Builders of small assembly and test machines need a ready-made three-axis Cartesian robot to place parts between stations. They try it on a bench, then build it into their own guarded machines. They want it complete on a base plate, with a hand control that carries an emergency stop.

Parts and fixtures are loaded from the front and the left, so no fixed structure may stand there. The load must not fall when power is lost. An axis that runs away at full speed must stop without damage. The robot works indoors in dry air with light dust. Its electrical equipment follows EN 60204-1. The buyer's cabinet supplies three 200 V servo drives of up to 200 W each, and 24 V.

This is a middle-priced product: cost matters, but not ahead of accuracy. The maker is a general machine works that cuts, bends, welds, mills, turns, prints and assembles. It buys in profiles, forgings, castings, mouldings, coatings and standard machine elements.

| Need | Target or limit |
|---|---|
| Yearly volume | 400 |
| Travel, left-right / front-back / vertical | 300 / 250 / 150 mm |
| Payload, tool included | 3 kg |
| Speed, in the same order | 1,000 / 1,000 / 500 mm/s |
| Time from rest to full speed | 0.2 s at most |
| Repeatability | ±0.02 mm |
| Sag added by the payload at full reach | 0.5 mm at most |
| Base on the bench | 850 x 900 mm at most |
| Height above the bench | 500 mm at most |
| Mass with base | 50 kg at most |
| Fixtures on the base | M6 holes, 100 x 110 mm grid |
| Tool plates | M5 in two upright rows 45 mm apart, 20 and 40 mm above and below the middle; a 4 mm dowel in the middle of each row |

## Design

**One open corner decides the layout**

A gantry would hold the tool most stiffly, but its second guide would stand at the left, where fixtures are loaded. I therefore put the front-back axis X along the right side. It carries a cantilevered arm Y, and Y carries the upright Z. All fixed structure stays on the right.

The price is leverage. At full reach the tool is 412 mm from the middle of X. With an upright of about 4 kg and an arm of about 5 kg, the roll on X is 30 N x 0.41 m + 40 N x 0.39 m + 50 N x 0.17 m, about 36 N·m. The upright and payload also twist the arm with about 9 N·m, taking the payload's centre at the tool face.

**Speed and thrust from three screws**

A toothed belt would be cheap for X and Y. A 24-tooth pulley of 3 mm pitch moves 72 mm a turn, so a 0.64 N·m motor gives 2π x 0.64 / 0.072 = 56 N. X has to accelerate an estimated 20 kg, rotating parts included, at 5 m/s², which takes 100 N. To stay within the motor's rated torque the belt would need a reducer, so I choose ball screws.

At 3,000 rpm a 20 mm lead gives 1,000 mm/s; a 10 mm lead would need 6,000 rpm. Z gets the 10 mm lead for 500 mm/s. At 90% efficiency, with friction of the guides left aside and rotating parts counted as mass:

| Axis | Motor | Needed | Rated / peak thrust |
|---|---|---|---|
| X | 200 W | 100 N | 181 / 540 N |
| Y | 100 W | 9 kg x 5 m/s² = 45 N | 90 / 269 N |
| Z | 100 W | 40 N weight + 9 kg x 2.5 m/s² = 62 N | 181 / 537 N |

The Y screw is 10.2 mm at its thread root and 421 mm between bearings. With the usual 0.8 factor on whirling it is good for about 8,700 rpm. Each screw is held by a matched angular contact pair at the drive end and floats in a deep groove bearing at the other.

**Guides sized by leverage**

X runs on two 15 mm rails 76 mm apart, with four blocks. The 36 N·m becomes about 470 N up on one rail and down on the other. A micrometre of give there grows to 5 µm at the tool (412 / 76); across one 24 mm wide rail it would grow to 17 µm.

Y needs less. One low, 24 mm wide rail with two blocks takes the 9 N·m against a static rating of 140 N·m. Z has one 15 mm rail.

**Motors inside the profiles, except on the upright**

X and Y have their motors in line inside the body, so each module is a plain bar 600 mm long over its caps. On X the length adds up as end block 18, slider 108, stroke 250, bumpers 40, overtravel 11, bearing housing 77, motor 70, and 10 for leads. Y's motor sits at the arm's root, where it balances part of the overhang.

The same layout on Z would put a 64 mm housing and a 109 mm motor above the 282 mm that the slider needs. Starting 85 mm above the bench, that ends at 540 mm, over the limit. I fold the motor down beside the upright, with a toothed belt on pulleys 78 mm apart, and the top comes to 434 mm.

The belt bends the screw's end. Its 90 N act 29 mm from the bearings, which gives about 39 MPa at the root of an M10 x 1 thread. Y's M8 x 1 end would see about 86 MPa, so Z gets the larger journal.

Only Z's slider moves; the body stays at one height. The motor's brake has to hold about 4 kg. At 0.32 N·m, a usual rating for this motor size, it holds 2π x 0.32 / 0.010 = 201 N against 40 N.

**Channels, covers and a cast corner**

The bodies are 6063 extrusions, sawn and then machined at the back, rail seats, ends and holes. Milling X's body from solid would start with an 11 kg block. The arm's walls are 8 mm thick, against 5 on X and 4 on Z, because an open channel twists easily. A rigid extruded cover leaves a slot at each side, through which the carriage reaches with two wings. A table joins the wings over the cover.

Carriages, tables, bearing housings and end blocks are milled from 6061. Where a motor is in line, its pilot, the ring thread and the bearing seat are bored in one set-up.

The bracket between X and Y is a sand casting in A356 with a base 10 to 12 mm thick, an upright 14 to 16 mm thick and two ribs. Without its cable lug it would need a block of 130 x 142 x 96 mm, or 4.8 kg, for a part of about 1.1 kg. At 400 a year a sand pattern pays and a die-casting tool does not.

The caps and head cover are moulded in ABS. This volume is thin for moulding, so the tools have no slides; the head cover's side holes are drilled in a jig. Flags, socket panel and cable shelf are laser-cut steel, and the panel is also bent.

**Squareness without adjustment**

Each rail lies against one machined flank of its groove. Each carriage has a shoulder that is pushed against the guide blocks. Every joint between modules has one round and one diamond dowel, so an axis goes back to its place after service.

**Stopping a runaway**

Software limits come first, then limit sensors, then two urethane bumpers at each end. X brings ½ x 20 kg x (1 m/s)² = 10 J, which the bumpers should take in 8 mm at about 3.1 kN. If the drive still pushes at its peak, 540 N over 8 mm add about 4 J, so this stop has to be tested with the motor on. They meet the carriage and not the guide blocks. Z fares worse: its bumpers are sized for 1.1 J in 4 mm, but 537 N of peak thrust and 40 N of weight add 2.3 J over that way. After 4.4 mm the guide blocks' grease nipples strike, so before release Z needs larger bumpers and room for them. X's 3.1 kN stops 20 kg at about 16 g; the load on guides and joints at full reach is still to be worked out.

**Cables across two moving axes**

Each module ends in one keyed socket. Y's and Z's four 8 mm cables roll in a steel trough beside X at a radius of 70 mm; the cable is good for 60. Z's pair also hangs in a free loop round the arm's right end. Each module, the socket panel and the Z motor cover's end have an earth stud.

**Assembly and service**

Rails, blocks, sensor board and carriage go into the body first, then the housing, screw, bearings and end block. Motor, leads, caps, cover and table follow. Each module is run in alone. X is screwed to its riser from below, and the riser is bolted to the plate from above, beyond X's ends. Bracket, Y and Z follow. With the free-end cap and the cover's screws out, the covers of X and Y draw out endways under their tables.

**Check against the brief**

- Travel: met, 300 / 250 / 150 mm, with 3 to 5.5 mm more before each bumper.
- Payload: to be tested. The thrusts, and Y's guide in roll, carry it by calculation; the rest of the load path is not worked out here.
- Speed and 0.2 s: met by calculation, within rated thrust.
- Repeatability: to be tested; the ball nuts are specified only as C7, so their axial play has to be limited first.
- Sag: to be tested. I estimate 0.18 mm on a rigid bed and 0.35 mm on the plate with its four feet.
- Base: met, 740 x 780 mm.
- Height: met, 434 mm.
- Mass: met at an estimated 43 kg, of which the plate is 19.
- Fixture grid and tool pattern: met, M6 at 100 x 110 mm; M5 at ±20 and ±40 mm in rows 45 mm apart, each with a 4 mm dowel hole in its middle.
- Open front and left: met; only the loose hand control lies at the far left.
- Load held without power: met by calculation with the belt whole, once the brake has gripped; the drop before that is to be tested. Missed when the belt breaks.
- Trial on a bench: missed, as the guard for it is still to be designed.
- Runaway stop: to be tested on X and Y; missed by calculation on Z until its bumpers are changed.
- Light dust and EN 60204-1 bonding: to be tested. The rest of EN 60204-1, with the emergency stop's circuit, has yet to be checked.
- Hand control with emergency stop: met, a bought pendant.
- Supply: met, 200, 100 and 100 W motors at 200 V, and a 24 V brake.
- Volume of 400: the processes suit it; cost is not worked out.

The weak spots are the price of this layout:

- The plate on feet doubles the sag, so for fine work the riser belongs on a rigid bed.
- Z's brake acts through the belt, and a broken belt drops the load. Before release Z needs a second spring-applied brake, on the screw itself and within the height limit, that also drops in when the belt breaks under power; the drop before it grips has to be tested. Still to be worked out are its seat over the screw's pulley, with 66 mm of height left above the head cover, and a sensor on the screw that reports the break, which the motor's encoder cannot see.
- When Z is low and close to X, its table passes 11.5 mm from X's side, so a wide tool cannot use that corner.
- X's side slots are 14.5 mm high and admit a finger, so the robot relies on the machine's guard. A bench has none, so before release the robot needs a separate interlocked guard for the trial, which opens at the front and left for loading; this adds cost. Round Z's cable loop the guard comes to at least 980 mm wide, more than the base may take, so the buyer has to say what room the bench has. Its distance from the moving parts depends on the robot's stopping time, which is still to be measured. Until the guard is there, the robot must not be driven on an open bench. The model still lacks this guard, Z's second brake and Z's larger bumpers.
- Z's free cable loop hangs about 195 mm past the plate's right edge as drawn. Y's slider can run 94 mm further right, which moves the bend out by about half as much, so the loop can reach about 240 mm.

design.py (build123d, millimetres) builds the pieces and their assembly, and ends with product, the parts list, where each made piece names the folder of its shop programs. Its other words: bodies: what moves as one, the first standing still; joins: how the copies of a body hold; joints: a tree, each at 0 in the pose drawn; stops: copies that meet at the end of a range; couples: gears, screws, belts and cables; cables: drawn only; order: each copy with the way it comes from, and how far; show: about six seconds of the product at work; carries: the load of its use; yearly: how many are made in a year; spec: the ratings, loads, sizes and flows of such a product; drives: what moves each axis; tools: tool points with their payload; unit: two parts of one bought reducer or screw. Part 1 of 3:

FILE: design.py
"""Cantilever Cartesian robot: three enclosed ball-screw modules on a demonstration plate.

X lies on the plate and carries the arm Y, which carries the upright Z.
A module's pieces are drawn with x along the stroke from the free end, y across and z up from its back.
"""
import math
from collections import defaultdict
from functools import cache
from types import SimpleNamespace as Sizes

from build123d import *


# ---------------------------------------------------------------- screws and dowels
PITCH = {2: 0.4, 3: 0.5, 4: 0.7, 5: 0.8, 6: 1.0}
CLEARANCE = {2: 2.4, 3: 3.4, 4: 4.5, 5: 5.5, 6: 6.6}
COUNTERBORE = {3: (6, 3.5), 4: (7.5, 4.5), 5: (9.5, 5.5), 6: (11, 6.5)}  # diameter, depth
CAP_HEAD = {2: (3.8, 1.5), 3: (5.5, 2.5), 4: (7, 3), 5: (8.5, 4), 6: (10, 5)}  # ISO 4762: diameter, key
PIN, PIN_LENGTH = 4, 10  # ISO 2338 m6, inside a module
DOWEL, DOWEL_LENGTH = 5, 12  # ISO 2338 m6, between the modules
# Each pair is one round pin and one diamond pin. Both are pressed to the floor of blind holes in the loose piece, and slip into the other.
PRESS, SLIP, PIN_DEPTH = 0.02, 0.02, 6  # reamed so much under, and so much over
LEAD_IN = 0.5
UP, DOWN, FORE, AFT, LEFT, RIGHT = (0, 0, 1), (0, 0, -1), (-1, 0, 0), (1, 0, 0), (0, 1, 0), (0, -1, 0)


def grid(xs, ys):
    return [(x, y) for x in xs for y in ys]


def both(*sizes):
    return [side * size for size in sizes for side in (-1, 1)]


def row(first, last, count):
    return [first + (last - first) * k / (count - 1) for k in range(count)]


# ---------------------------------------------------------------- plate and riser
PLATE_X, PLATE_Y, PLATE_T = 740, 780, 12
GRID_X, GRID_Y, GRID_COUNT, GRID_SINK, FOOT_SINK = 100, 110, 7, 8, 13.5
FOOT_D, POST_H, PAD_H, FOOT_INSET = 24, 22, 12, 18
PLATE_TOP = PAD_H + POST_H + PLATE_T
GRID = grid([GRID_X * (k - GRID_COUNT // 2) for k in range(GRID_COUNT)], [GRID_Y * (k - GRID_COUNT // 2) for k in range(GRID_COUNT)])
FEET = grid(both(PLATE_X / 2 - FOOT_INSET), both(PLATE_Y / 2 - FOOT_INSET))
RISER_LEFT, RISER_W, RISER_L, RISER_T = 170, 165, 704, 12
RISER_TOP = PLATE_TOP + RISER_T
RISER_BOLTS = grid((2 * GRID_X, 3 * GRID_X), both(3 * GRID_Y))

# ---------------------------------------------------------------- bought units of the modules
GUIDE_EG15 = Sizes(size="Large", width=15, rail_h=12.5, height=24, under=4.5, block_w=34, block_l=56.8, holes=(26, 26), tapped=6, block_screw=(4, 12),
                   screw=(4, 14), pitch=60, sunk=5.3, inlet=(7, 5.7, 18.5))  # inlet: diameter, length and height of the grease nipple
GUIDE_MGW12 = Sizes(size="Wide", width=24, rail_h=8.5, height=14, under=3.4, block_w=40, block_l=46.1, holes=(15, 28), tapped=3.6, block_screw=(3, 6),
                    screw=(4, 10), pitch=40, sunk=4.5, inlet=(2, 0, 11.2))  # an oil hole in place of the nipple
GUIDE_MGN15 = Sizes(size="Small", width=15, rail_h=10, height=16, under=4, block_w=32, block_l=42.1, holes=(20, 25), tapped=4, block_screw=(3, 6),
                    screw=(3, 10), pitch=40, sunk=4.5, inlet=(4.5, 4.5, 13))
DRIVE_15 = Sizes(size="Large", free_size="Large", d=15, root=12.6, journal=12, end=10, fixed=(12, 28, 8), free=(10, 26, 8), clip=(9.6, 13, 1), lock_nut=(19, 8),
                 shoulder=4, shoulder_d=24, ring=30, ring_bore=23, spacer_d=16.5, coupling=(32, 28), hub_screw=(3, 10, 11.5), coupling_room=36,
                 nut_d=28, nut_l=42, flange=(46, 40, 32, 8), nut_holes=(15.5, 11.5), nut_screw=4)
DRIVE_12 = Sizes(size="Small", free_size="Small", d=12, root=10.2, journal=8, end=6, fixed=(8, 22, 7), free=(8, 22, 7), clip=(7.6, 10.5, 0.8), lock_nut=(14, 6.5),
                 shoulder=3, shoulder_d=18, ring=24, ring_bore=17.5, spacer_d=12, coupling=(19, 20), hub_screw=(2, 6, 6.5), coupling_room=26,
                 nut_d=22, nut_l=30, flange=(36, 30, 26, 6), nut_holes=(11.5, 9.5), nut_screw=3)
DRIVE_12_BELT = Sizes(**vars(DRIVE_12) | dict(size="Medium", journal=10, end=8, fixed=(10, 26, 8), lock_nut=(16, 8), shoulder_d=21, ring=28, ring_bore=20, spacer_d=14.5))
SERVO_200 = Sizes(square=60, length=70, flange=6, pilot=50, pilot_h=3, circle=70, screw=5, shaft=14, shaft_l=30, brake=0, torque=0.64, peak=1.91)
SERVO_100 = Sizes(square=40, length=68.5, flange=5, pilot=30, pilot_h=2.5, circle=46, screw=4, shaft=8, shaft_l=25, brake=0, torque=0.32, peak=0.95)
SERVO_100_BRAKE = Sizes(**vars(SERVO_100) | dict(length=109, brake=40.5))
# Two bumpers at each end take the slider at full speed, unbraked, within half their height.
BUMPER_16 = Sizes(piece="Large bumper", d=16, h=20, stud=4)  # X: 10 J in 8 mm, 3.1 kN
BUMPER_12 = Sizes(piece="Medium bumper", d=12, h=16, stud=4)  # Y: 4.5 J in 6.5 mm, 1.8 kN
BUMPER_8 = Sizes(piece="Bumper", d=8, h=10, stud=3)  # Z: 1.1 J in 4 mm, 0.7 kN
BUMPER_STUD, NIPPLE_D, NIPPLE_L = 5, 6, 8
MOTOR_RPM, EFFICIENCY, PAYLOAD = 3000, 0.9, 3
ENCODER_L, OUTLET_L, OUTLET_W, OUTLET_H, OUTLET_Y = 22, 14, 9, 10, 5
SPACER_L, RING_L, RING_NOSE, RING_SLOT, RING_SLOT_DEPTH, FINE_PITCH = 3, 8, 2.5, 3, 1.5, 1
LOCK_X, LOCK_SCREW, LOCK_SCREW_L = 5.5, 3, 3  # the set screws of lock nut and ring lie so far behind the bearings; the nut's stays within its flats
SOCKET_THREAD, SOCKET_TAIL, SOCKET_FLANGE, BARREL_D, BARREL_L = 20, 8, 3, 22, 10
SOCKET_FLAT, SOCKET_PLAY, SOCKET_NUT_H, GRIP_D, GRIP_L = 1, 0.5, 4, 28, 27  # a flat on its thread keeps each socket from turning

# ---------------------------------------------------------------- what all modules share
CAP_T, CAP_WALL, CAP_BOSS, CAP_LIFT, DRAFT = 8, 2.5, 3.2, 0.4, 1  # a cap stays clear of the face that its module is bolted to
COVER_T, COVER_SKIRT, COVER_BEVEL, CHANNEL_DEPTH = 3, 6.5, 4, 0.5
BEAD_R, PORT_DEPTH = 3.4, 9
SEAT_DEPTH, SEAT_PLAY = 1, 0.5  # the rail's groove; its other flank is the datum edge
PAD_PLAY, PAD_R, BACK_STOCK = 0.5, 5.5, 0.5  # the bearing blocks' pads are milled with the rail seats, from the faced back
NUT_PLAY = 0.5  # the ball nut finds the screw's axis in its seat before its screws are tightened
DATUM_H = 3  # the carriage's shoulder, which lies against the guide blocks' datum faces and so squares the next axis
RAIL_GAP, END_BEVEL, END_SCREW_INSET, RIB_MARGIN = 0.5, 6, 6, 2
RUN_GAP, TABLE_GAP, TABLE_RECESS, SPACER_PLAY = 1.5, 1.5, 1.5, 0.1
BOARD_W, BOARD_T, BOARD_LIFT, PLUG_INSET = 12, 1.6, 3, 3.4
FLAG_T, FLAG_W, FLAG_BLADE, FLAG_TIP, FLAG_HOLE, FLAG_TOP, FLAG_PITCH = 1, 20, 8, 7, 19, 22.5, 12  # heights over the floor
COVER_SCREW_Y = 14


class Module:
    """The sizes that follow from a module's own."""

    def __init__(self):
        d, g = self.drive, self.guide
        self.seat = self.floor - SEAT_DEPTH
        self.deck = self.seat + g.height
        self.wing_top = self.height + TABLE_GAP
        self.table_top = self.wing_top + self.table_t
        self.cover_under = self.height - COVER_T
        self.first = (self.end_l + self.housing_x - self.stroke) / 2
        self.last = self.first + self.stroke
        reach = self.slider_l / 2 + self.bumper.h
        self.range = [self.end_l + reach - self.at, self.housing_x - reach - self.at]  # from bumper to bumper
        self.bearings_end = d.shoulder + 2 * d.fixed[2]
        self.thread_end = self.bearings_end + SPACER_L + d.lock_nut[1] + 1
        self.motor_x = self.housing_x + self.housing_l
        self.free_x = self.end_l - 1 - d.free[2]
        self.rail_x = self.end_l + RAIL_GAP
        self.rail_l = self.housing_x - RAIL_GAP - self.rail_x
        holes = int((self.rail_l - 20) // g.pitch) + 1
        self.rail_holes = [self.rail_l / 2 + (k - (holes - 1) / 2) * g.pitch for k in range(holes)]
        self.rail_screws = grid([self.rail_x + x for x in self.rail_holes], self.rails)
        self.blocks = grid(both(self.block_x), self.rails)
        self.block_screws = [(x + u, y + v) for x, y in self.blocks for u, v in grid(both(g.holes[0] / 2), both(g.holes[1] / 2))]
        self.datum_y = max(self.rails) - g.block_w / 2 if self.keel else g.block_w / 2
        self.bumpers = grid(both(self.bumper_y), [self.bumper_z])
        self.rib = [self.bumper_z + z for z in both(self.bumper.d / 2 + RIB_MARGIN)]
        self.nut_screws = [(y, self.axis + z) for y, z in grid(both(d.nut_holes[0]), both(d.nut_holes[1]))]
        self.motor_screws = grid(both(self.motor.circle / 8 ** 0.5), both(self.motor.circle / 8 ** 0.5))
        self.wing_screws = grid(self.wing_screw_xs, both(self.wing_screw_y))
        self.wing_pins = [(-self.wing_pin_x, -self.wing_screw_y), (self.wing_pin_x, self.wing_screw_y)]
        self.end_screws, self.end_pins = (grid([self.end_l - END_SCREW_INSET], ys) for ys in (self.end_screw_ys, both(self.end_pin_y)))
        self.housing_pins = [(x, 0) for x in sorted({x for x, _ in self.housing_screws})]
        self.block_pins = self.end_pins + [(self.housing_x + x, y) for x, y in self.housing_pins]
        self.cover_screws = grid((self.end_cover_x, self.housing_x + self.housing_cover_x), both(COVER_SCREW_Y)) if not self.cover_ports else []
        self.board_y = self.flag_y - FLAG_T / 2
        self.board_x = self.first + self.flag_x - 32
        self.board_l = self.stroke + 68
        self.board_holes = row(5, self.stroke + 49, math.ceil((self.stroke + 44) / 150) + 1)
        self.sensors = (27, self.stroke + 17, self.stroke + 37)  # near limit, home, far limit; home lies at the motor end, so Z homes upward
        self.board_screws = [(self.board_x + x, self.board_y) for x in self.board_holes]


class BaseSlide(Module):
    name, stroke, lead, at = "X", 250, 20, 269
    length, width, height, wall_top, wall, lip, groove = 584, 130, 76, 55, 5, 59, 15
    ports, cover_ports, cover_half, channel = grid(both(60), [27]) + grid(both(29), [6]), grid(both(35), [71.5]), 56, 42
    table_l, table_t, wing, recess = 130, 9, 67, 30
    guide, drive, motor, floor, axis = GUIDE_EG15, DRIVE_15, SERVO_200, 10, 41
    rails, block_x, slider_l = both(38), 30, 108
    half, shelf_top, keel, keel_z, nut_x, pocket, pocket_r, web = 57.5, 66.5, 20.5, 24, 48, 26, 5.5, 8
    wing_screw, wing_screw_xs, wing_screw_y, wing_pin_x = 4, (-44, 0, 44), 62, 25
    table_screw, table_holes, table_dowel, table_dowels = 6, grid(both(48), both(48)), DOWEL + SLIP, grid([0], both(48))
    bumper, bumper_y, bumper_z = BUMPER_16, 36, 45
    end_l, end_half, end_top, end_screw_ys, end_pin_y, block_screw = 18, 46, 66, both(8, 40), 20, 5
    housing_x, housing_l, housing_half, housing_top, housing_screws = 427, 77, 30, 71.5, grid((10, 60), both(12))
    flag_x, flag_y, socket, earth = 20, -12, (-40, 24), (512, -52)
    mount_screw, mount_holes, mount_dowels = 6, grid((40, 292, 544), both(53.5)), grid((166, 418), [53.5])


class SmallModule(Module):
    height, wall_top, groove, cover_ports, end_cover_x = 68, 53, 26, [], 10
    table_l, table_t = 110, 9
    floor, axis, rails = 8, 42, [0]
    shelf_top, keel, nut_x, pocket, pocket_r, web = 60.5, 0, 11, 19.5, 4.5, 5.5
    end_l, end_top, block_screw = 16, 65, 4
    housing_half, housing_top, flag_x, wing_pin_x, table_screw, mount_screw = 22, 65, 0, 0, 5, 5


class Arm(SmallModule):
    name, stroke, lead, at, motor = "Y", 300, 20, 281, SERVO_100
    length, width, lip, cover_half, channel, wing, recess = 584, 86, 34, 32, 0, 43, 14
    wall, earth = 8, (560, 28)
    ports, socket = grid(both(37.5), (12, 40)), (0, 24)
    table_l = 100  # shorter than the adapter, so that it stays clear of the cover's screws when the bumpers are squeezed
    table_holes, table_dowel, table_dowels = grid(both(41), both(36)), DOWEL + SLIP, grid([0], both(24))
    guide, block_x, drive = GUIDE_MGW12, 23.5, DRIVE_12  # the wide rail bears Z's 9 N m of roll with 140 N m static
    slider_l, half, flag_y, wing_screw, wing_screw_xs, wing_screw_y = 78, 32, -26.5, 4, both(22), 38
    bumper, bumper_y, bumper_z, end_half, end_screw_ys, end_pin_y = BUMPER_12, 25, 42, 31, both(6, 25), 15
    housing_x, housing_l, housing_cover_x, housing_screws = 433, 64, 10, grid((8, 46), both(13))
    mount_holes, mount_dowels = grid((437, 487, 537), both(29)), grid((462, 512), [0])


class Upright(SmallModule):
    name, stroke, lead, at, motor = "Z", 150, 10, 145, SERVO_100_BRAKE
    length, width, wall, lip, cover_half, channel, wing, recess = 310, 68, 4, 28.5, 26, 10, 36, 14
    ports = grid(both(29.5), (5.5, 43))
    wing_screw, wing_screw_xs, wing_screw_y, housing_cover_x = 3, both(40), 31.5, 15
    table_holes = grid(both(20, 40), both(22.5))  # the tool face
    table_dowel, table_dowels = PIN, grid([0], both(22.5))
    guide, block_x, drive, slider_l, half, flag_y = GUIDE_MGN15, 25, DRIVE_12_BELT, 90, 25, -22.5
    bumper, bumper_y, bumper_z, end_half, end_screw_ys, end_pin_y = BUMPER_8, 21, 27.5, 25, both(20), 10
    housing_x, housing_l, housing_screws = 282, 28, grid((5.5, 22.5), both(13))
    housing_half = 21  # its top lies within the flat of the cover's underside
    mount_holes, mount_dowels = grid((94, 134), both(22)), grid([114], both(22))


X, Y, Z = BaseSlide(), Arm(), Upright()
LEAD_WAY_L, LEAD_WAY_Y, LEAD_WAY_H = 58, -17, 8  # the sensor lead is laid from the side into this rebate of the X housing
EARTH_SCREW, LUG_T, LUG_L, STAR_T, SMALL_STAR_T, WASHER_T = 4, 0.8, 14, 0.5, 0.4, 0.8  # each earth stud stands on a face that is masked from the coat

# ---------------------------------------------------------------- bracket, adapter, and where the modules lie
X_CENTRE, X_START, ARM_BACK, ARM_Z, Y_START, Z_BOTTOM = 236, -294, -28, 199, -251, 85
BRACKET_W, BRACKET_FRONT, BRACKET_BASE = 130, 72, 10
BRACKET_BACK, BRACKET_WALL, BRACKET_H, RIB_X, RIB_T, RIB_RUN = 70, 12, 96, 25, 7, 62
CAST_STOCK, CAST_DRAFT, CAST_R, BRACKET_SEAT = 2, 1.5, 3, 4
LUG_REACH, LUG_W = 111, 26  # carries the cable shelf on two posts
POSTS, SHELF_POST_H, SHELF_POST_STUD = grid((73, 103), [BRACKET_BACK + LUG_W / 2]), 40, 8
ADAPTER_L, ADAPTER_W, ADAPTER_T = 110, 88, 12
BRACKET_Z = RISER_TOP + X.table_top
X.place = Plane((X_CENTRE, X_START, RISER_TOP), (0, 1, 0), UP).location
Y.place = Plane((Y_START, ARM_BACK, ARM_Z), (1, 0, 0), (0, -1, 0)).location
Z.place = Plane((Y_START + Y.at, ARM_BACK - Y.table_top - ADAPTER_T, Z_BOTTOM), UP, (0, -1, 0)).location
BRACKET_PLACE = Pos(X_CENTRE, ARM_BACK, BRACKET_Z)
ADAPTER_PLACE = Y.place * Pos(Y.at, 0, Y.table_top)
RISER_SCREWS, RISER_DOWELS = ([(X_CENTRE - y, X_START + x) for x, y in points] for points in (X.mount_holes, X.mount_dowels))
BRACKET_SCREWS, BRACKET_DOWELS = ([(-y, X_START + X.at + x - ARM_BACK) for x, y in points] for points in (X.table_holes, X.table_dowels))
ARM_SCREWS, ARM_DOWELS = ([(Y_START + x - X_CENTRE, ARM_Z + y - BRACKET_Z) for x, y in points] for points in (Y.mount_holes, Y.mount_dowels))
UPRIGHT_SCREWS, UPRIGHT_DOWELS = ([(-y, Z_BOTTOM + x - ARM_Z) for x, y in points] for points in (Z.mount_holes, Z.mount_dowels))

# ---------------------------------------------------------------- belt head of Z, drawn with x across, y out from the module's back and z up
HEAD_W, HEAD_D, HEAD_H, HEAD_R, HEAD_X, HEAD_Y = 152, 70, 39, 5, -38, 34.5
CROWN_H, CROWN_INSET = 3, 7  # the step along both long top edges
HEAD_SCREW_XS, HEAD_SCREW_Z = (24, -106), 4
HEAD_PLATE_T, HEAD_PLAY, HEAD_SCREW_WAY, MOTOR_PLATE_T = 8, 0.2, 20, 5
TEETH, BELT_PITCH, BELT_TEETH, BELT_W, BELT_T, TOOTH_H = 24, 3, 76, 9, 1, 1.1  # HTD 3M
PULLEY_D = round(TEETH * BELT_PITCH / math.pi - 0.76, 2)
PULLEY_FACE, PULLEY_HUB, PULLEY_HUB_D, PULLEY_FLANGE_D, PULLEY_SCREW = 12, 7, 22, 26, (3, 10, 7.5)  # teeth below, clamping hub above
PULLEY_Z, PULLEY_L = HEAD_PLATE_T + MOTOR_PLATE_T + 1, PULLEY_FACE + PULLEY_HUB
KEY_W, KEY_L, KEY_SUNK, KEY_RISE = 2, 14, 1.2, 1  # DIN 6885 A for an 8 shaft
BELT_SPAN = (BELT_TEETH - TEETH) * BELT_PITCH / 2
MOTOR_X = -BELT_SPAN
MOTOR_PLATE_W, MOTOR_PLATE_D, TENSION, NOTCH_X, NOTCH_Y = 64, 44, 2, 22, 46.5
TENSION_SCREWS = grid([MOTOR_X + x for x in both(28)], (25, 41))
SLEEVE_W, SLEEVE_D, SLEEVE_L, SLEEVE_WALL, SLEEVE_R, SLEEVE_Y, SLEEVE_END_T = 64, 62, 174, 2, 5, 35, 3
SLEEVE_PORTS = [(MOTOR_X + side * 27.5, y) for side, y in ((-1, 17), (1, 17), (-1, 50), (1, 61.5))]  # a driver reaches each past motor plate and belt
LEAD_HOLE, LEAD_HOLE_D, BUSH_SEAT, BUSH_ROOM_D = (-26, 16), 10, 5, 12  # passes the sensor lead's plug
HEAD_EARTH, LID_EARTH = (-52, 9), (-97, 24)
HEAD_PLACE = Z.place * Plane.YZ.offset(Z.length).location
Z.thread_end, Z.screw_end = Z.length + PULLEY_Z - Z.housing_x, Z.length + PULLEY_Z + PULLEY_L
for module in (X, Y):
    module.screw_end = module.motor_x - module.motor.shaft_l - 1

# ---------------------------------------------------------------- the cables' way across the X stroke, drawn from the middle of their four lanes
CABLE_D, CLAMP_BITE, CLAMP_W, CLAMP_H, CLAMP_END = 8, 0.4, 16, 8, 5  # each half's groove is so much shallower than the cable's radius
LANE_X, LANE_PITCH = 336, 10
LANES, PAIR = both(LANE_PITCH / 2, 3 * LANE_PITCH / 2), both(LANE_PITCH / 2)
CLAMP_SCREWS, WIDE_CLAMP_SCREWS = both(max(PAIR) + LANE_PITCH), both(max(LANES) + LANE_PITCH)
PANEL_W, PANEL_H, PANEL_T, PANEL_FRONT, PANEL_BACK, PANEL_SOCKETS, PANEL_SOCKET_Z = 68, 42, 3, -40, 55, both(17), 24
TROUGH_W, TROUGH_H, TROUGH_END, TROUGH_RELIEF = 52, 18, 258, 5
PANEL_SCREWS, PANEL_EARTH, FIXED_CLAMP_Y = [(-27, 5), (-7, 5), (-10, TROUGH_END - 7)], (27, 26), 40
SHELF_T, MOVING_CLAMP_Y, Z_CLAMP_AT = 3, 80, (48, 40)
SHELF = ((-34, 47), (38, 18), (58, 18), (58, 62), (34, 90), (-34, 90))
SHELF_SCREWS = [(X_CENTRE + x - LANE_X, ARM_BACK + y) for x, y in POSTS]
PANEL_PLACE, SHELF_PLACE = Pos(LANE_X, 0, RISER_TOP), Pos(LANE_X, 0, BRACKET_Z + BRACKET_BASE + SHELF_POST_H)
LOOP_Y = 180  # where the rolling loop leaves the trough

# ---------------------------------------------------------------- plugs and pendant
PLUG_REACH, Y.plug_drop, Z.plug_drop = 28, 29, 45
PENDANT_L, PENDANT_W, PENDANT_H, PENDANT_AT, BUTTON_AT = 200, 86, 36, (-248, 338), (20, -11)
CORD_PLUG_AT = (-150, 440)


# ================================================================ features
def facing(way, level, points):
    """Places on a face that looks along an axis; the points give the two other coordinates."""
    k = [abs(w) for w in way].index(1)
    return [Plane((*p[:k], level, *p[k:]), z_dir=way).location for p in points]


def block(xs, ys, zs, mode=Mode.ADD):
    with Locations((min(xs), min(ys), min(zs))):
        Box(max(xs) - min(xs), max(ys) - min(ys), max(zs) - min(zs), align=Align.MIN, mode=mode)


def drilled(places, d, depth):
    with Locations(*places):
        Cylinder(d / 2, depth, align=(Align.CENTER, Align.CENTER, Align.MAX), mode=Mode.SUBTRACT)


def tapped(places, size, depth):
    """A blind thread, with its core hole three pitches deeper."""
    drilled(places, size, depth)
    drilled(places, size - PITCH[size], depth + 3 * PITCH[size])


def counterbored(places, size, through):
    drilled(places, CLEARANCE[size], through)
    drilled(places, *COUNTERBORE[size])


def keyed(places, thread, depth):
    """A socket's hole, with its flat toward each place's y."""
    r = (thread + SOCKET_PLAY) / 2
    with BuildSketch(*(Plane(place) for place in places)) as outline:
        Circle(r)
        with Locations((0, -SOCKET_FLAT)):
            Rectangle(4 * r, 2 * r, mode=Mode.INTERSECT)
    extrude(outline.sketch, -depth, mode=Mode.SUBTRACT)


def keyway(shaft, middle):
    """The key's seat in a shaft that stands along z; it faces -x."""
    with BuildSketch(Plane.YZ.offset(KEY_SUNK - shaft / 2)) as outline, Locations((0, middle)):
        SlotOverall(KEY_L, KEY_W, rotation=90)
    extrude(outline.sketch, -KEY_W, mode=Mode.SUBTRACT)


def nipple(at, way, d, length):
    """A grease nipple that stands on a face and points along `way`."""
    r = d / 2
    turned([(0, 0), (r, 0), (r, 0.35 * length), (0.55 * r, 0.55 * length), (0.8 * r, 0.8 * length), (0.5 * r, length), (0, length)],
           Plane(at, LEFT, Vector(LEFT).cross(Vector(way))))


def turned(points, plane=Plane.XZ, mode=Mode.ADD):
    """Revolves an outline of (radius, height) points about the plane's second axis."""
    with BuildSketch(plane) as outline:
        Polygon(*points, align=None)
    revolve(outline.sketch, Axis(plane.origin, plane.y_dir), mode=mode)


def drafted(outline, height):
    with BuildPart() as form:
        extrude(outline, height, dir=UP)
        draft(form.faces().filter_by(Plane.XY, reverse=True), Plane.XY, DRAFT)
    return form.part


def along_screw(m):
    return Plane((0, 0, m.axis), (0, 1, 0), DOWN)


def mirrored(half):
    return [*half, *((-y, z) for y, z in reversed(half))]


def tube(bore, outside, length, edge=0.3):
    r, s = bore / 2, outside / 2
    return [(r + edge, 0), (s - edge, 0), (s, edge), (s, length - edge), (s - edge, length), (r + edge, length), (r, length - edge), (r, edge)]


# ================================================================ plate, feet and riser
def make_plate():
    with BuildPart() as plate:
        with BuildSketch():
            RectangleRounded(PLATE_X, PLATE_Y, 3)
        extrude(amount=PLATE_T)
        drilled(facing(UP, PLATE_T, GRID), 6, PLATE_T)
        drilled(facing(UP, PLATE_T, FEET), CLEARANCE[6], PLATE_T)
        for points, mouth in ((GRID, GRID_SINK), (FEET, FOOT_SINK)):
            with Locations(*facing(UP, PLATE_T, points)):
                Cone(2, mouth / 2, mouth / 2 - 2, align=(Align.CENTER, Align.CENTER, Align.MAX), mode=Mode.SUBTRACT)
    return plate.part


def make_foot():
    with BuildPart() as foot:
        turned(tube(6, FOOT_D, POST_H, LEAD_IN))
    return foot.part


def make_riser():
    with BuildPart() as riser:
        with BuildSketch(), Locations((RISER_LEFT + RISER_W / 2, 0)):
            RectangleRounded(RISER_W, RISER_L, 3)
        extrude(amount=RISER_T)
        counterbored(facing(UP, RISER_T, RISER_BOLTS), 6, RISER_T)
        counterbored(facing(DOWN, 0, RISER_SCREWS), 6, RISER_T)
        drilled(facing(UP, RISER_T, RISER_DOWELS), DOWEL - PRESS, PIN_DEPTH)
        drilled(facing(UP, RISER_T, [(LANE_X + x, y) for x, y in PANEL_SCREWS]), 4, RISER_T)
        drilled(facing(UP, RISER_T, [(LANE_X + WIDE_CLAMP_SCREWS[0], FIXED_CLAMP_Y)]), CLEARANCE[4], RISER_T)
    return riser.part


# ================================================================ profiles and caps
def body_section(m, stock=0):
    """A channel with a groove in each side, inturned lips, and beads for the caps' screws; as extruded it has stock on its back."""
    side, inside = m.width / 2, m.width / 2 - m.wall
    with BuildSketch() as section:
        Polygon((0, -stock), (side - 2 - stock, -stock), (side, 2), (side, m.groove - 2), (side - 1.2, m.groove - 1), (side - 1.2, m.groove + 1), (side, m.groove + 2),
                (side, m.wall_top - 3), (side - 3, m.wall_top), (m.lip, m.wall_top), (m.lip, m.wall_top - 3),
                (inside, m.wall_top - 3 - inside + m.lip), (inside, m.floor), (0, m.floor), align=None)
        mirror(about=Plane.YZ)
        with Locations(*m.ports):
            Circle(BEAD_R)
    return section.sketch


def rail_seats(m):
    """Each groove's two flanks, the datum edge first; it lies on the side of the carriage's shoulder."""
    return [(y - side * m.guide.width / 2, y + side * (m.guide.width / 2 + SEAT_PLAY)) for y in m.rails for side in [1 if y > 0 else -1]]


def pads(m):
    """Where the end block and the housing stand: the middle, length and width of each pad."""
    return [((start + end) / 2, end - start + 2 * (PAD_R + PAD_PLAY), 2 * (half + PAD_PLAY))
            for start, end, half in ((0, m.end_l, m.end_half), (m.housing_x, m.motor_x, m.housing_half))]


def body(m):
    with BuildPart() as channel:
        extrude(Plane.YZ * body_section(m), m.length, dir=AFT)
        for flanks in rail_seats(m):
            block((0, m.length), flanks, (m.seat, m.floor), Mode.SUBTRACT)
        with BuildSketch(Plane.XY.offset(m.seat)):
            for x, length, width in pads(m):
                with Locations((x, 0)):
                    RectangleRounded(length, width, PAD_R)
        extrude(amount=SEAT_DEPTH, mode=Mode.SUBTRACT)
        if m is not Z:
            drilled(facing(UP, m.floor, [m.earth]), EARTH_SCREW, m.floor)
        drilled(facing(UP, m.floor, m.rail_screws), m.guide.screw[0], m.floor)
        drilled(facing(UP, m.floor, m.board_screws), 3, m.floor)
        drilled(facing(DOWN, 0, m.mount_holes), m.mount_screw, m.floor)
        drilled(facing(DOWN, 0, m.mount_dowels), DOWEL + SLIP, m.floor)
        drilled(facing(DOWN, 0, m.block_pins), PIN + SLIP, m.floor)
        counterbored(facing(DOWN, 0, m.end_screws + [(m.housing_x + x, y) for x, y in m.housing_screws]), m.block_screw, m.floor)
        tapped(facing(FORE, 0, m.ports) + facing(AFT, m.length, m.ports), 3, PORT_DEPTH)
    return channel.part


def cover_section(m):
    side, low, skirt = m.cover_half, m.height - COVER_SKIRT, 2
    channel = [(m.channel + CHANNEL_DEPTH, m.height), (m.channel, m.height - CHANNEL_DEPTH)] if m.channel else []
    with BuildSketch() as section:
        Polygon(*mirrored([(side - COVER_BEVEL - 0.5, m.cover_under), (side - skirt, m.cover_under - 2.5), (side - skirt, low), (side, low),
                           (side, m.height - COVER_BEVEL), (side - COVER_BEVEL, m.height), *channel]), align=None)
        if m.cover_ports:
            with Locations(*m.cover_ports):
                Circle(BEAD_R)
    return section.sketch


def cover(m):
    with BuildPart() as strip:
        extrude(Plane.YZ * cover_section(m), m.length, dir=AFT)
        if m.cover_ports:
            tapped(facing(FORE, 0, m.cover_ports) + facing(AFT, m.length, m.cover_ports), 3, PORT_DEPTH)
        else:
            drilled(facing(UP, m.height, m.cover_screws), CLEARANCE[3], COVER_T)
    return strip.part


def cap_corners(m):
    side = m.width / 2
    return mirrored([(side, CAP_LIFT), (side, m.wall_top - 2), (m.cover_half, m.wall_top + 4), (m.cover_half, m.height - COVER_BEVEL), (m.cover_half - COVER_BEVEL, m.height)])


def cap_outline(m):
    with BuildSketch() as outline:
        Polygon(*cap_corners(m), align=None)
        fillet(outline.vertices(), 3.5)
    return outline.sketch


def cap_room(m):
    """The cap's hollow, less a boss at each screw that runs into the nearest walls."""
    with BuildSketch() as room:
        Polygon(*cap_corners(m), align=None)
        offset(amount=-CAP_WALL, kind=Kind.INTERSECTION)
        for y, z in m.ports + m.cover_ports:
            out = math.copysign(20 if m.width / 2 - abs(y) < 8 else 0, y)
            rise = -20 if z < 8 else 20 if m.height - z < 8 else 0
            with Locations((y + out / 2, z + rise / 2)):
                RectangleRounded(2 * CAP_BOSS + abs(out), 2 * CAP_BOSS + abs(rise), CAP_BOSS - 0.5, mode=Mode.SUBTRACT)
        fillet([v for v in room.vertices() if all(math.dist((v.X, v.Y), port) > CAP_BOSS + 0.1 for port in m.ports + m.cover_ports)], 1.4)
    return room.sketch


def cap(m, socket=None):
    """A moulded shell; its rim lies on z = 0."""
    with BuildPart() as shell:
        add(drafted(cap_outline(m), CAP_T))
        fillet(shell.faces().sort_by(Axis.Z)[-1].edges(), 1.2)
        with BuildPart(mode=Mode.SUBTRACT) as room:
            add(drafted(cap_room(m), CAP_T - CAP_WALL))
            fillet(room.faces().sort_by(Axis.Z)[-1].edges(), 1.1)
        with Locations(*facing(UP, CAP_T / 2, m.ports + m.cover_ports)):
            Cone(CLEARANCE[3] / 2 + CAP_T * math.tan(math.radians(DRAFT)), CLEARANCE[3] / 2, CAP_T, mode=Mode.SUBTRACT)
        if socket:
            keyed([cap_socket(socket)], SOCKET_THREAD, CAP_T)
    return shell.part


def cap_socket(at):
    return Pos(*at, CAP_T) * Rot(0, 0, -90)


# ================================================================ sliders
def carriage(m):
    """Stands on the guide blocks, holds the ball nut, and reaches round the cover with two wings."""
    d, ends, shelf = m.drive, both(m.slider_l / 2), m.wall_top + RUN_GAP
    with BuildPart() as slider:
        block(ends, both(m.half), (m.deck, shelf))
        block(ends, both(m.wing), (shelf, m.wing_top))
        block(ends, both(m.cover_half + RUN_GAP), (m.shelf_top, m.wing_top), Mode.SUBTRACT)
        # One side of the keel, or a downstand, is the datum shoulder.
        if m.keel:
            block(ends, (-m.keel, m.datum_y), (m.keel_z, m.deck))
        else:
            block(ends, (m.datum_y, m.half), (m.deck - DATUM_H, m.deck))
        # Room for the nut's flange; a single rail's blocks lie under the screw, and their screws are reached through two such pockets.
        with BuildSketch(Plane.XY.offset(pocket_span(m)[0])):
            with Locations(*((x, 0) for x in ([-m.nut_x - m.slider_l / 2] if m.keel else both(m.nut_x + m.slider_l / 2)))):
                RectangleRounded(m.slider_l, 2 * m.pocket, m.pocket_r)
        extrude(amount=pocket_span(m)[1] - pocket_span(m)[0], mode=Mode.SUBTRACT)
        if m.keel:
            with BuildSketch(Plane.XY.offset(m.shelf_top)), Locations(*((0, y) for y in m.rails)):
                RectangleRounded(m.slider_l - 14, 14, m.pocket_r)
            extrude(amount=m.deck + m.web - m.shelf_top, mode=Mode.SUBTRACT)
        drilled(facing(DOWN, m.deck, m.block_screws), CLEARANCE[m.guide.block_screw[0]], m.web)
        drilled(facing(DOWN, block_screw_seat(m), m.block_screws), COUNTERBORE[m.guide.block_screw[0]][0], m.shelf_top - block_screw_seat(m))
        # The nut's seat faces the free end, from where its screws are reached while the fixed bearings centre the ball screw.
        r, floor = (d.nut_d + NUT_PLAY) / 2, d.nut_l + 2 - m.nut_x
        beyond = [(d.d / 2 + 1.5, floor), (d.d / 2 + 1.5, ends[1]), (0, ends[1])] if m.keel else [(0, floor)]
        turned([(0, -m.nut_x), (r + LEAD_IN, -m.nut_x), (r, LEAD_IN - m.nut_x), (r, floor), *beyond], along_screw(m), Mode.SUBTRACT)
        tapped(facing(FORE, -m.nut_x, m.nut_screws), d.nut_screw, 8 if not m.keel else 9)
        # The flag's recess.
        with BuildSketch(Plane.XY.offset(m.floor + FLAG_TOP + 0.5)), Locations((m.flag_x, m.flag_y - 10)):
            RectangleRounded(FLAG_W + 10, 20, m.pocket_r)
        extrude(amount=-FLAG_TOP, mode=Mode.SUBTRACT)
        tapped(facing(RIGHT, m.flag_y, [(m.flag_x + x, m.floor + FLAG_HOLE) for x in both(FLAG_PITCH / 2)]), 3, 6)
        tapped(facing(UP, m.wing_top, m.wing_screws), m.wing_screw, 9)
        drilled(facing(UP, m.wing_top, m.wing_pins), PIN - PRESS, PIN_DEPTH)
    return slider.part


def pocket_span(m):
    return (m.keel_z, m.axis + m.drive.flange[2] / 2 + 1) if m.keel else (m.deck + m.web, m.shelf_top)


def block_screw_seat(m):
    return m.deck + (m.web if m.keel else 2.5)


def table(m):
    """Bridges the cover; its two pads carry the next axis or the tool."""
    with BuildPart() as bridge:
        with BuildSketch():
            RectangleRounded(m.table_l, 2 * m.wing, 2)
        extrude(amount=m.table_t)
        block(both(m.table_l / 2), both(m.recess), (m.table_t - TABLE_RECESS, m.table_t), Mode.SUBTRACT)
        counterbored(facing(UP, m.table_t, m.wing_screws), m.wing_screw, m.table_t)
        drilled(facing(UP, m.table_t, m.table_holes), m.table_screw, m.table_t)
        drilled(facing(UP, m.table_t, m.table_dowels), m.table_dowel, m.table_t)
        drilled(facing(DOWN, 0, m.wing_pins), PIN + SLIP, 5)
    return bridge.part


def make_flag():
    with BuildPart() as flag:
        with BuildSketch():
            Polygon(*mirrored([(FLAG_BLADE / 2, FLAG_TIP), (FLAG_BLADE / 2, FLAG_HOLE - 4), (FLAG_W / 2, FLAG_HOLE - 4), (FLAG_W / 2, FLAG_TOP)]), align=None)
            with Locations(*((x, FLAG_HOLE) for x in both(FLAG_PITCH / 2))):
                Circle(CLEARANCE[3] / 2, mode=Mode.SUBTRACT)
        extrude(amount=FLAG_T)
    return flag.part


# ================================================================ bearing blocks
def end_block(m):
    """Carries two bumpers; the screw's free bearing goes in from outside, and floats in its H7 bore."""
    r = m.drive.free[1] / 2
    with BuildPart() as support:
        block((0, m.end_l), both(m.end_half), (m.seat, m.end_top))
        chamfer(support.edges().filter_by(Axis.X).group_by(Axis.Z)[-1], END_BEVEL)
        turned([(0, 0), (r + LEAD_IN, 0), (r, LEAD_IN), (r, m.end_l), (0, m.end_l)], along_screw(m), Mode.SUBTRACT)
        tapped(facing(DOWN, m.seat, m.end_screws), m.block_screw, 10)
        drilled(facing(DOWN, m.seat, m.end_pins), PIN - PRESS, PIN_DEPTH)
        tapped(facing(AFT, m.end_l, m.bumpers), m.bumper.stud, BUMPER_STUD + 1.5)
        if m.cover_screws:
            tapped(facing(UP, m.end_top, grid([m.end_cover_x], both(COVER_SCREW_Y))), 3, 6.5)
    return support.part


def housing_bore(m):
    """(radius, x) from the shoulder to the motor: bearing seat H7, the ring's thread, the coupling's room, pilot H7."""
    d, seat, ring = m.drive, m.drive.fixed[1] / 2, m.drive.ring / 2
    core, ring_end = ring - FINE_PITCH / 2, m.bearings_end + RING_L + 1
    points = [(d.shoulder_d / 2, 0), (d.shoulder_d / 2, d.shoulder), (seat, d.shoulder), (seat, m.bearings_end - 0.5), (core, m.bearings_end),
              (core, m.bearings_end + 2), (ring, m.bearings_end + 2), (ring, ring_end)]
    if m is not Z:
        pilot, pilot_x = m.motor.pilot / 2, m.housing_l - m.motor.pilot_h - 1
        points += [(d.coupling_room / 2, ring_end), (d.coupling_room / 2, pilot_x), (pilot, pilot_x), (pilot, m.housing_l - LEAD_IN), (pilot + LEAD_IN, m.housing_l)]
    return points


def housing(m):
    """Holds the fixed bearings and, on X and Y, the motor in line with them; a rib on each side backs a bumper."""
    with BuildPart() as support:
        block((0, m.housing_l), both(m.housing_half), (m.seat, m.housing_top))
        block((0, m.housing_l), both(m.end_half), m.rib)
        turned([(0, 0), *housing_bore(m), (0, m.housing_l)], along_screw(m), Mode.SUBTRACT)
        if m is not Z:
            # The coupling's clamp screws are reached through this window.
            with BuildSketch(Plane.XY.offset(m.housing_top)), Locations((m.screw_end - m.housing_x + 2, 0)):
                RectangleRounded(m.drive.coupling[1] + 2, m.drive.coupling_room - 2, 4.5)
            extrude(amount=m.axis - m.housing_top, mode=Mode.SUBTRACT)
            tapped(facing(AFT, m.housing_l, [(y, m.axis + z) for y, z in m.motor_screws]), m.motor.screw, 9.5)
        if m is X:
            with BuildSketch(Plane.XY.offset(m.seat)), Locations((0, LEAD_WAY_Y - m.housing_half / 2)):
                RectangleRounded(2 * LEAD_WAY_L, m.housing_half, 8.5)
            extrude(amount=LEAD_WAY_H, mode=Mode.SUBTRACT)
        tapped(facing(DOWN, m.seat, m.housing_screws), m.block_screw, 10)
        # The key reaches the lock nut's set screw through this hole; then the ring's set screw goes into it.
        drilled(facing(UP, m.housing_top, [(m.bearings_end + LOCK_X, 0)]), LOCK_SCREW, m.housing_top - m.axis)
        drilled(facing(DOWN, m.seat, m.housing_pins), PIN - PRESS, PIN_DEPTH)
        tapped(facing(FORE, 0, m.bumpers), m.bumper.stud, BUMPER_STUD + 1.5)
        if m.cover_screws:
            tapped(facing(UP, m.housing_top, grid([m.housing_cover_x], both(COVER_SCREW_Y))), 3, 6.5)
    return support.part


def ring_nose(d):
    return d.fixed[1] - 0.4


def bearing_ring(d):
    """Screws into the housing and clamps the outer rings; two slots take the spanner."""
    bore, nose, thread = d.ring_bore / 2, ring_nose(d) / 2, d.ring / 2
    with BuildPart() as ring:
        turned([(bore, 0), (nose, 0), (nose, RING_NOSE), (thread, RING_NOSE + thread - nose), (thread, RING_L), (bore, RING_L)])
        block(both(thread), both(RING_SLOT / 2), (RING_L - RING_SLOT_DEPTH, RING_L), Mode.SUBTRACT)
    return ring.part


def spacer(d):
    bore, outside = (d.journal + SPACER_PLAY) / 2, d.spacer_d / 2
    with BuildPart() as collar:
        turned([(bore, 0), (outside, 0), (outside, SPACER_L), (bore, SPACER_L)])
    return collar.part


def sensor_board(m):
    with BuildPart() as board:
        block((0, m.board_l), both(BOARD_W / 2), (0, BOARD_T))
        drilled(facing(UP, BOARD_T, [(x, 0) for x in m.board_holes]), 3.2, BOARD_T)
    return board.part


# ================================================================ the modules' pieces by name
def make_x_body(): return body(X)
def make_y_body(): return body(Y)
def make_z_body(): return body(Z)
def make_x_cover(): return cover(X)
def make_y_cover(): return cover(Y)
def make_z_cover(): return cover(Z)
def make_x_end_cap(): return cap(X)
def make_y_end_cap(): return cap(Y)
def make_z_end_cap(): return cap(Z)
def make_x_motor_cap(): return cap(X, X.socket)
def make_y_motor_cap(): return cap(Y, Y.socket)
def make_x_carriage(): return carriage(X)
def make_y_carriage(): return carriage(Y)
def make_z_carriage(): return carriage(Z)
def make_x_table(): return table(X)
def make_y_table(): return table(Y)
def make_z_table(): return table(Z)
def make_x_housing(): return housing(X)
def make_y_housing(): return housing(Y)
def make_z_housing(): return housing(Z)
def make_x_board(): return sensor_board(X)
def make_y_board(): return sensor_board(Y)
def make_z_board(): return sensor_board(Z)
def make_large_end_block(): return end_block(X)
def make_wide_end_block(): return end_block(Y)
def make_small_end_block(): return end_block(Z)
def make_large_bearing_ring(): return bearing_ring(DRIVE_15)
def make_medium_bearing_ring(): return bearing_ring(DRIVE_12_BELT)
def make_small_bearing_ring(): return bearing_ring(DRIVE_12)
def make_large_spacer(): return spacer(DRIVE_15)
def make_medium_spacer(): return spacer(DRIVE_12_BELT)
def make_small_spacer(): return spacer(DRIVE_12)


# ================================================================ between the modules
@cache
def bracket_casting():
    """Base, upright and two ribs as cast, with stock on the faces that are machined."""
    side, deck, front, rear = BRACKET_W / 2, BRACKET_BASE + CAST_STOCK, BRACKET_FRONT + CAST_STOCK, BRACKET_BACK + LUG_W
    lean = (BRACKET_H - deck) * math.tan(math.radians(CAST_DRAFT))
    with BuildPart() as casting:
        with BuildSketch(Plane.XY.offset(-CAST_STOCK)) as base:
            Polygon((-side, -front), (side, -front), (side, BRACKET_BACK - 8), (LUG_REACH, BRACKET_BACK), (LUG_REACH, rear),
                    (side - 5, rear), (RIB_X, BRACKET_BACK), (-side, BRACKET_BACK), align=None)
            fillet(base.vertices(), 2 * CAST_R)
        extrude(amount=deck + CAST_STOCK, taper=CAST_DRAFT)
        with BuildSketch(Plane.XY.offset(deck)), Locations((0, BRACKET_WALL / 2)):
            RectangleRounded(BRACKET_W - 2, BRACKET_WALL + 2 * (CAST_STOCK + lean), 2 * CAST_R)
        extrude(amount=BRACKET_H - deck, taper=CAST_DRAFT)
        for x in both(RIB_X):
            for z, run, width in ((deck, RIB_RUN, RIB_T + lean), (BRACKET_H - 6, BRACKET_WALL, RIB_T - lean)):
                with BuildSketch(Plane.XY.offset(z)), Locations((x, run / 2 + 1)):
                    Rectangle(width, run - 2)
            loft(ruled=True)
        roots = casting.edges().filter_by(lambda e: e.length > 20 and abs(e.center().X) < side - 12 and BRACKET_WALL < e.center().Y < RIB_RUN - 1 and e.is_interior)
        fillet(roots, CAST_R)
    return casting.part


def make_bracket():
    far = 2 * BRACKET_W
    with BuildPart() as bracket:
        add(bracket_casting())
        block(both(far), both(far), (-far, 0), Mode.SUBTRACT)
        block(both(far), (-far, -BRACKET_FRONT), (0, far), Mode.SUBTRACT)
        block(both(far), (-far, 0), (BRACKET_BASE, far), Mode.SUBTRACT)
        block(both(far), (BRACKET_BACK + 1, far), (BRACKET_BASE, far), Mode.SUBTRACT)
        drilled(facing(DOWN, 0, BRACKET_SCREWS), CLEARANCE[6], BRACKET_SEAT)
        drilled(facing(DOWN, BRACKET_SEAT, BRACKET_SCREWS), COUNTERBORE[6][0], BRACKET_BASE)
        drilled(facing(DOWN, 0, BRACKET_DOWELS), DOWEL - PRESS, PIN_DEPTH)
        drilled(facing(RIGHT, 0, ARM_SCREWS), CLEARANCE[5], BRACKET_WALL)
        drilled(facing(RIGHT, BRACKET_WALL, ARM_SCREWS), COUNTERBORE[6][0], 8)
        drilled(facing(RIGHT, 0, ARM_DOWELS), DOWEL - PRESS, PIN_DEPTH)
        drilled(facing(UP, BRACKET_BASE, POSTS), 4, BRACKET_BASE)
    return bracket.part


def clamp_half(grooves, screws):
    with BuildPart() as half:
        with BuildSketch():
            RectangleRounded(2 * (max(screws) + CLAMP_END), CLAMP_W, 3)
        extrude(amount=CLAMP_H)
        drilled(facing(LEFT, CLAMP_W / 2, grid(grooves, [CLAMP_H + CLAMP_BITE])), CABLE_D, CLAMP_W)
        drilled(facing(UP, CLAMP_H, grid(screws, [0])), CLEARANCE[4], CLAMP_H)
    return half.part


def make_cable_clamp(): return clamp_half(PAIR, CLAMP_SCREWS)
def make_wide_cable_clamp(): return clamp_half(LANES, WIDE_CLAMP_SCREWS)


def shelf_taps():
    return grid(WIDE_CLAMP_SCREWS, [MOVING_CLAMP_Y]) + [(Z_CLAMP_AT[0], Z_CLAMP_AT[1] + y) for y in CLAMP_SCREWS]


def make_cable_shelf():
    """Holds the moving end of the rolling loop 140 above the trough, and the end of Z's free loop."""
    with BuildPart() as shelf:
        with BuildSketch() as outline:
            Polygon(*SHELF, align=None)
            fillet(outline.vertices(), 4)
        extrude(amount=SHELF_T)
        drilled(facing(UP, SHELF_T, SHELF_SCREWS), CLEARANCE[4], SHELF_T)
        drilled(facing(UP, SHELF_T, shelf_taps()), 4, SHELF_T)
    return shelf.part


def make_adapter():
    with BuildPart() as adapter:
        with BuildSketch():
            RectangleRounded(ADAPTER_L, ADAPTER_W, 3)
        extrude(amount=ADAPTER_T)
        counterbored(facing(UP, ADAPTER_T, Y.table_holes), Y.table_screw, ADAPTER_T)
        counterbored(facing(DOWN, 0, UPRIGHT_SCREWS), Z.mount_screw, ADAPTER_T)
        drilled(facing(DOWN, 0, Y.table_dowels) + facing(UP, ADAPTER_T, UPRIGHT_DOWELS), DOWEL - PRESS, PIN_DEPTH)
    return adapter.part


def panel_sockets():
    return [Plane((x, PANEL_FRONT, PANEL_SOCKET_Z), AFT, RIGHT).location for x in PANEL_SOCKETS]


def panel_taps():
    return grid(WIDE_CLAMP_SCREWS, [FIXED_CLAMP_Y]) + [PANEL_EARTH]


def make_socket_panel():
    """A wall for two sockets, a floor for the fixed clamp, and a trough in which the loop rolls."""
    t, side, trough = PANEL_T, TROUGH_W / 2, PANEL_BACK + TROUGH_RELIEF
    with BuildPart() as panel:
        with BuildSketch(Plane.YZ) as section:
            Polygon((PANEL_FRONT, 0), (PANEL_BACK, 0), (PANEL_BACK, t), (PANEL_FRONT + t, t), (PANEL_FRONT + t, PANEL_H), (PANEL_FRONT, PANEL_H), align=None)
            fillet(section.vertices().sort_by_distance((PANEL_FRONT + t, t))[0], t)
            fillet(section.vertices().sort_by_distance((PANEL_FRONT, 0))[0], 2 * t)
        extrude(amount=PANEL_W / 2, both=True)
        block(both(side - 2 * t), (PANEL_BACK, trough), (0, t))
        with BuildSketch(Plane.XZ.offset(-trough)) as section:
            Polygon(*mirrored([(side, 0), (side, TROUGH_H), (side - t, TROUGH_H), (side - t, t)]), align=None)
            fillet(section.vertices().group_by(Axis.Y)[1], t)
            fillet(section.vertices().group_by(Axis.Y)[0], 2 * t)
        extrude(amount=trough - TROUGH_END)
        keyed(panel_sockets(), BARREL_D, t)
        drilled(facing(UP, t, PANEL_SCREWS), CLEARANCE[4], t)
        drilled(facing(UP, t, panel_taps()), 4, t)
    return panel.part


# ================================================================ belt head of Z
def head_outline(inset=0, depth=HEAD_D):
    with BuildSketch() as outline, Locations((HEAD_X, HEAD_Y)):
        RectangleRounded(HEAD_W - 2 * inset, depth - 2 * inset, HEAD_R - inset)
    return outline.sketch


def head_screws(inset):
    return [place for way, side in ((LEFT, 1), (RIGHT, -1)) for place in facing(way, HEAD_Y + side * (HEAD_D / 2 - inset), grid(HEAD_SCREW_XS, [HEAD_SCREW_Z]))]

def make_head_plate():
    """Ties the motor to the upright; the motor hangs through its window, the leads through the window's tongue."""
    with BuildPart() as plate:
        extrude(head_outline(CAP_WALL + HEAD_PLAY), HEAD_PLATE_T, dir=UP)
        with BuildSketch() as window:
            with Locations((MOTOR_X, Z.axis)):
                Rectangle(Z.motor.square + 1 + 2 * TENSION, Z.motor.square + 1)
            with Locations((MOTOR_X, Z.axis - Z.motor.square / 2)):
                Rectangle(34, 2 * OUTLET_H + 6)
            fillet(window.vertices(), 2.7)
        extrude(amount=HEAD_PLATE_T, mode=Mode.SUBTRACT)
        drilled(facing(UP, HEAD_PLATE_T, [(0, Z.axis)]), HEAD_SCREW_WAY, HEAD_PLATE_T)
        drilled(facing(UP, HEAD_PLATE_T, [HEAD_EARTH]), EARTH_SCREW, HEAD_PLATE_T)
        drilled(facing(UP, HEAD_PLATE_T, [LEAD_HOLE]), LEAD_HOLE_D, HEAD_PLATE_T)
        drilled(facing(DOWN, 0, [LEAD_HOLE]), BUSH_ROOM_D, HEAD_PLATE_T - BUSH_SEAT)
        drilled(facing(UP, HEAD_PLATE_T, Z.ports), CLEARANCE[3], HEAD_PLATE_T)
        counterbored(facing(UP, HEAD_PLATE_T, SLEEVE_PORTS), 3, HEAD_PLATE_T)
        drilled(facing(UP, HEAD_PLATE_T, TENSION_SCREWS), 4, HEAD_PLATE_T)
        tapped(head_screws(CAP_WALL + HEAD_PLAY), 3, 6.5)
    return plate.part


def make_motor_plate():
    """Slides on its four open slots to tension the belt; its notches leave the motor cover's screws free."""
    with BuildPart() as plate:
        with BuildSketch():
            with Locations((MOTOR_X, Z.axis)):
                RectangleRounded(MOTOR_PLATE_W, MOTOR_PLATE_D, 1)
            for x, y in TENSION_SCREWS:
                with Locations((x + math.copysign(TENSION, x - MOTOR_X), y)):
                    SlotCenterToCenter(4 * TENSION, CLEARANCE[4], mode=Mode.SUBTRACT)
            with Locations(*((MOTOR_X + x, NOTCH_Y + MOTOR_PLATE_D / 2) for x in both(NOTCH_X + MOTOR_PLATE_W / 2))):
                RectangleRounded(MOTOR_PLATE_W, MOTOR_PLATE_D, 2.5, mode=Mode.SUBTRACT)
        extrude(amount=MOTOR_PLATE_T)
        drilled(facing(UP, MOTOR_PLATE_T, [(MOTOR_X, Z.axis)]), Z.motor.pilot, MOTOR_PLATE_T)
        drilled(facing(UP, MOTOR_PLATE_T, [(MOTOR_X + x, Z.axis + y) for x, y in Z.motor_screws]), 4, MOTOR_PLATE_T)
    return plate.part


def head_form(inset=0):
    """The head cover's outside, or a face so far within it: a drafted block with a narrower crown."""
    with BuildPart() as form:
        for depth, height in ((HEAD_D, HEAD_H - CROWN_H), (HEAD_D - 2 * CROWN_INSET, HEAD_H)):
            with BuildPart() as tier:
                extrude(head_outline(inset, depth), height - inset, dir=UP, taper=DRAFT)
                fillet(tier.faces().sort_by(Axis.Z)[-1].edges(), 1 if inset else 2)
        if not inset:
            step = form.edges().filter_by(Axis.X).filter_by_position(Axis.Z, HEAD_H - CROWN_H - 0.1, HEAD_H - CROWN_H + 0.1)
            fillet(step.sort_by(Axis.Y)[1:-1], 0.8)
    return form.part


def head_cover_shell():
    with BuildPart() as shell:
        add(head_form())
        add(head_form(CAP_WALL), mode=Mode.SUBTRACT)
    return shell.part


def make_head_cover():
    with BuildPart() as hood:
        add(head_cover_shell())
        drilled(head_screws(0), CLEARANCE[3], CAP_WALL + 1)
    return hood.part


def sleeve_outline(inset=0):
    with BuildSketch() as outline, Locations((MOTOR_X, SLEEVE_Y)):
        RectangleRounded(SLEEVE_W - 2 * inset, SLEEVE_D - 2 * inset, SLEEVE_R - inset)
    return outline.sketch


def sleeve_section():
    with BuildSketch() as section:
        add(sleeve_outline())
        add(sleeve_outline(SLEEVE_WALL), mode=Mode.SUBTRACT)
        with Locations(*SLEEVE_PORTS):
            Circle(BEAD_R)
    return section.sketch


def make_motor_cover():
    with BuildPart() as sleeve:
        extrude(sleeve_section(), SLEEVE_L, dir=UP)
        tapped(facing(DOWN, 0, SLEEVE_PORTS) + facing(UP, SLEEVE_L, SLEEVE_PORTS), 3, PORT_DEPTH)
    return sleeve.part


def lid_socket():
    return Plane((MOTOR_X, Z.axis, 0), FORE, DOWN).location


def make_motor_cover_end():
    with BuildPart() as lid:
        extrude(sleeve_outline(), SLEEVE_END_T, dir=UP)
        drilled(facing(UP, SLEEVE_END_T, SLEEVE_PORTS), CLEARANCE[3], SLEEVE_END_T)
        drilled(facing(UP, SLEEVE_END_T, [LID_EARTH]), CLEARANCE[EARTH_SCREW], SLEEVE_END_T)
        keyed([lid_socket()], SOCKET_THREAD, SLEEVE_END_T)
    return lid.part


# ================================================================ bought: guides, screws, bearings
def rail_section(g, play=0):
    side, race = g.width / 2 + play, g.rail_h - 3.5
    with BuildSketch() as section:
        Polygon(*mirrored([(side, 0), (side, race - 1.5), (side - 1.5, race), (side, race + 1.5), (side, g.rail_h - 0.5 + play), (side - 0.5, g.rail_h + play)]), align=None)
    return section.sketch


def rail(m):
    g = m.guide
    with BuildPart() as bar:
        extrude(Plane.YZ * rail_section(g), m.rail_l, dir=AFT)
        holes = facing(UP, g.rail_h, grid(m.rail_holes, [0]))
        drilled(holes, g.screw[0] + 0.5, g.rail_h)
        drilled(holes, COUNTERBORE[g.screw[0]][0], g.sunk)
    return bar.part


def guide_block(g):
    """It is greased or oiled at its +x end, which faces away from the slider's middle."""
    d, length, z = g.inlet
    with BuildPart() as runner:
        block(both(g.block_l / 2 - 7), both(g.block_w / 2), (g.under, g.height))
        block(both(g.block_l / 2), both(g.block_w / 2 - 0.5), (g.under, g.height - 0.5))
        extrude(Plane.YZ * rail_section(g, 0.03), g.block_l, both=True, mode=Mode.SUBTRACT)
        drilled(facing(UP, g.height, grid(both(g.holes[0] / 2), both(g.holes[1] / 2))), g.block_screw[0], g.tapped + 0.5)
        if length:
            nipple((g.block_l / 2, 0, z), AFT, d, length)
        else:
            drilled(facing(AFT, g.block_l / 2, [(0, z)]), d, 5)
    return runner.part


def ball_screw(m):
    """Two ball tracks, right-handed; the ends come machined. It stands along z from the module's free end."""
    d, clip = m.drive, m.drive.clip
    start, stop, seat = m.end_l - 1, m.housing_x - 1, m.housing_x + d.shoulder
    r, half = d.d / 2, 30 if m.lead > 10 else 45
    with BuildSketch(Plane.XY.offset(start)) as section:
        with BuildLine():
            for a in (0, 180):
                ThreePointArc(*(Vector(s, 0).rotate(Axis.Z, a + turn) for s, turn in ((r, -half), (d.root / 2, 0), (r, half))))
                ThreePointArc(*(Vector(r, 0).rotate(Axis.Z, a + turn) for turn in (half, 90, 180 - half)))
        make_face()
    with BuildPart() as shaft:
        add(Solid.extrude_linear_with_rotation(section.sketch.face(), (0, 0, start), (0, 0, stop - start), 360 * (stop - start) / m.lead))
        free, groove = d.free[0] / 2, m.free_x - clip[2] - 0.1
        turned([(0, 1), (free - LEAD_IN, 1), (free, 1 + LEAD_IN), (free, groove), (clip[0] / 2, groove), (clip[0] / 2, m.free_x), (free, m.free_x), (free, start), (0, start)])
        # Two flats hold the screw while its lock nut is tightened.
        for side in (-1, 1):
            block(both(free), (side * (free - 1), side * r), (0, groove - 1.5), Mode.SUBTRACT)
        turned([(0, stop), (r - 0.2, stop), (r - 0.2, seat), (d.journal / 2, seat), (d.journal / 2, m.housing_x + m.thread_end), (d.end / 2, m.housing_x + m.thread_end),
                (d.end / 2, m.screw_end - 0.5), (d.end / 2 - 0.5, m.screw_end), (0, m.screw_end)])
        if m is Z:
            keyway(d.end, m.screw_end - PULLEY_L / 2)
    return shaft.part


def ball_nut(d):
    round_d, wide, high, thick = d.flange
    with BuildPart() as nut:
        with BuildSketch():
            Circle(round_d / 2)
            Rectangle(wide, high, mode=Mode.INTERSECT)
        extrude(amount=thick)
        turned([(0, 0), (d.nut_d / 2 - 0.01, 0), (d.nut_d / 2 - 0.01, 1 - d.nut_l), (d.nut_d / 2 - 1, -d.nut_l), (0, -d.nut_l)])
        drilled(facing(UP, thick, [(0, 0)]), d.d + 0.1, thick + d.nut_l)
        drilled(facing(UP, thick, grid(both(d.nut_holes[0]), both(d.nut_holes[1]))), CLEARANCE[d.nut_screw], thick)
        nipple((d.nut_holes[0], 0, thick), UP, NIPPLE_D, NIPPLE_L)
    return nut.part
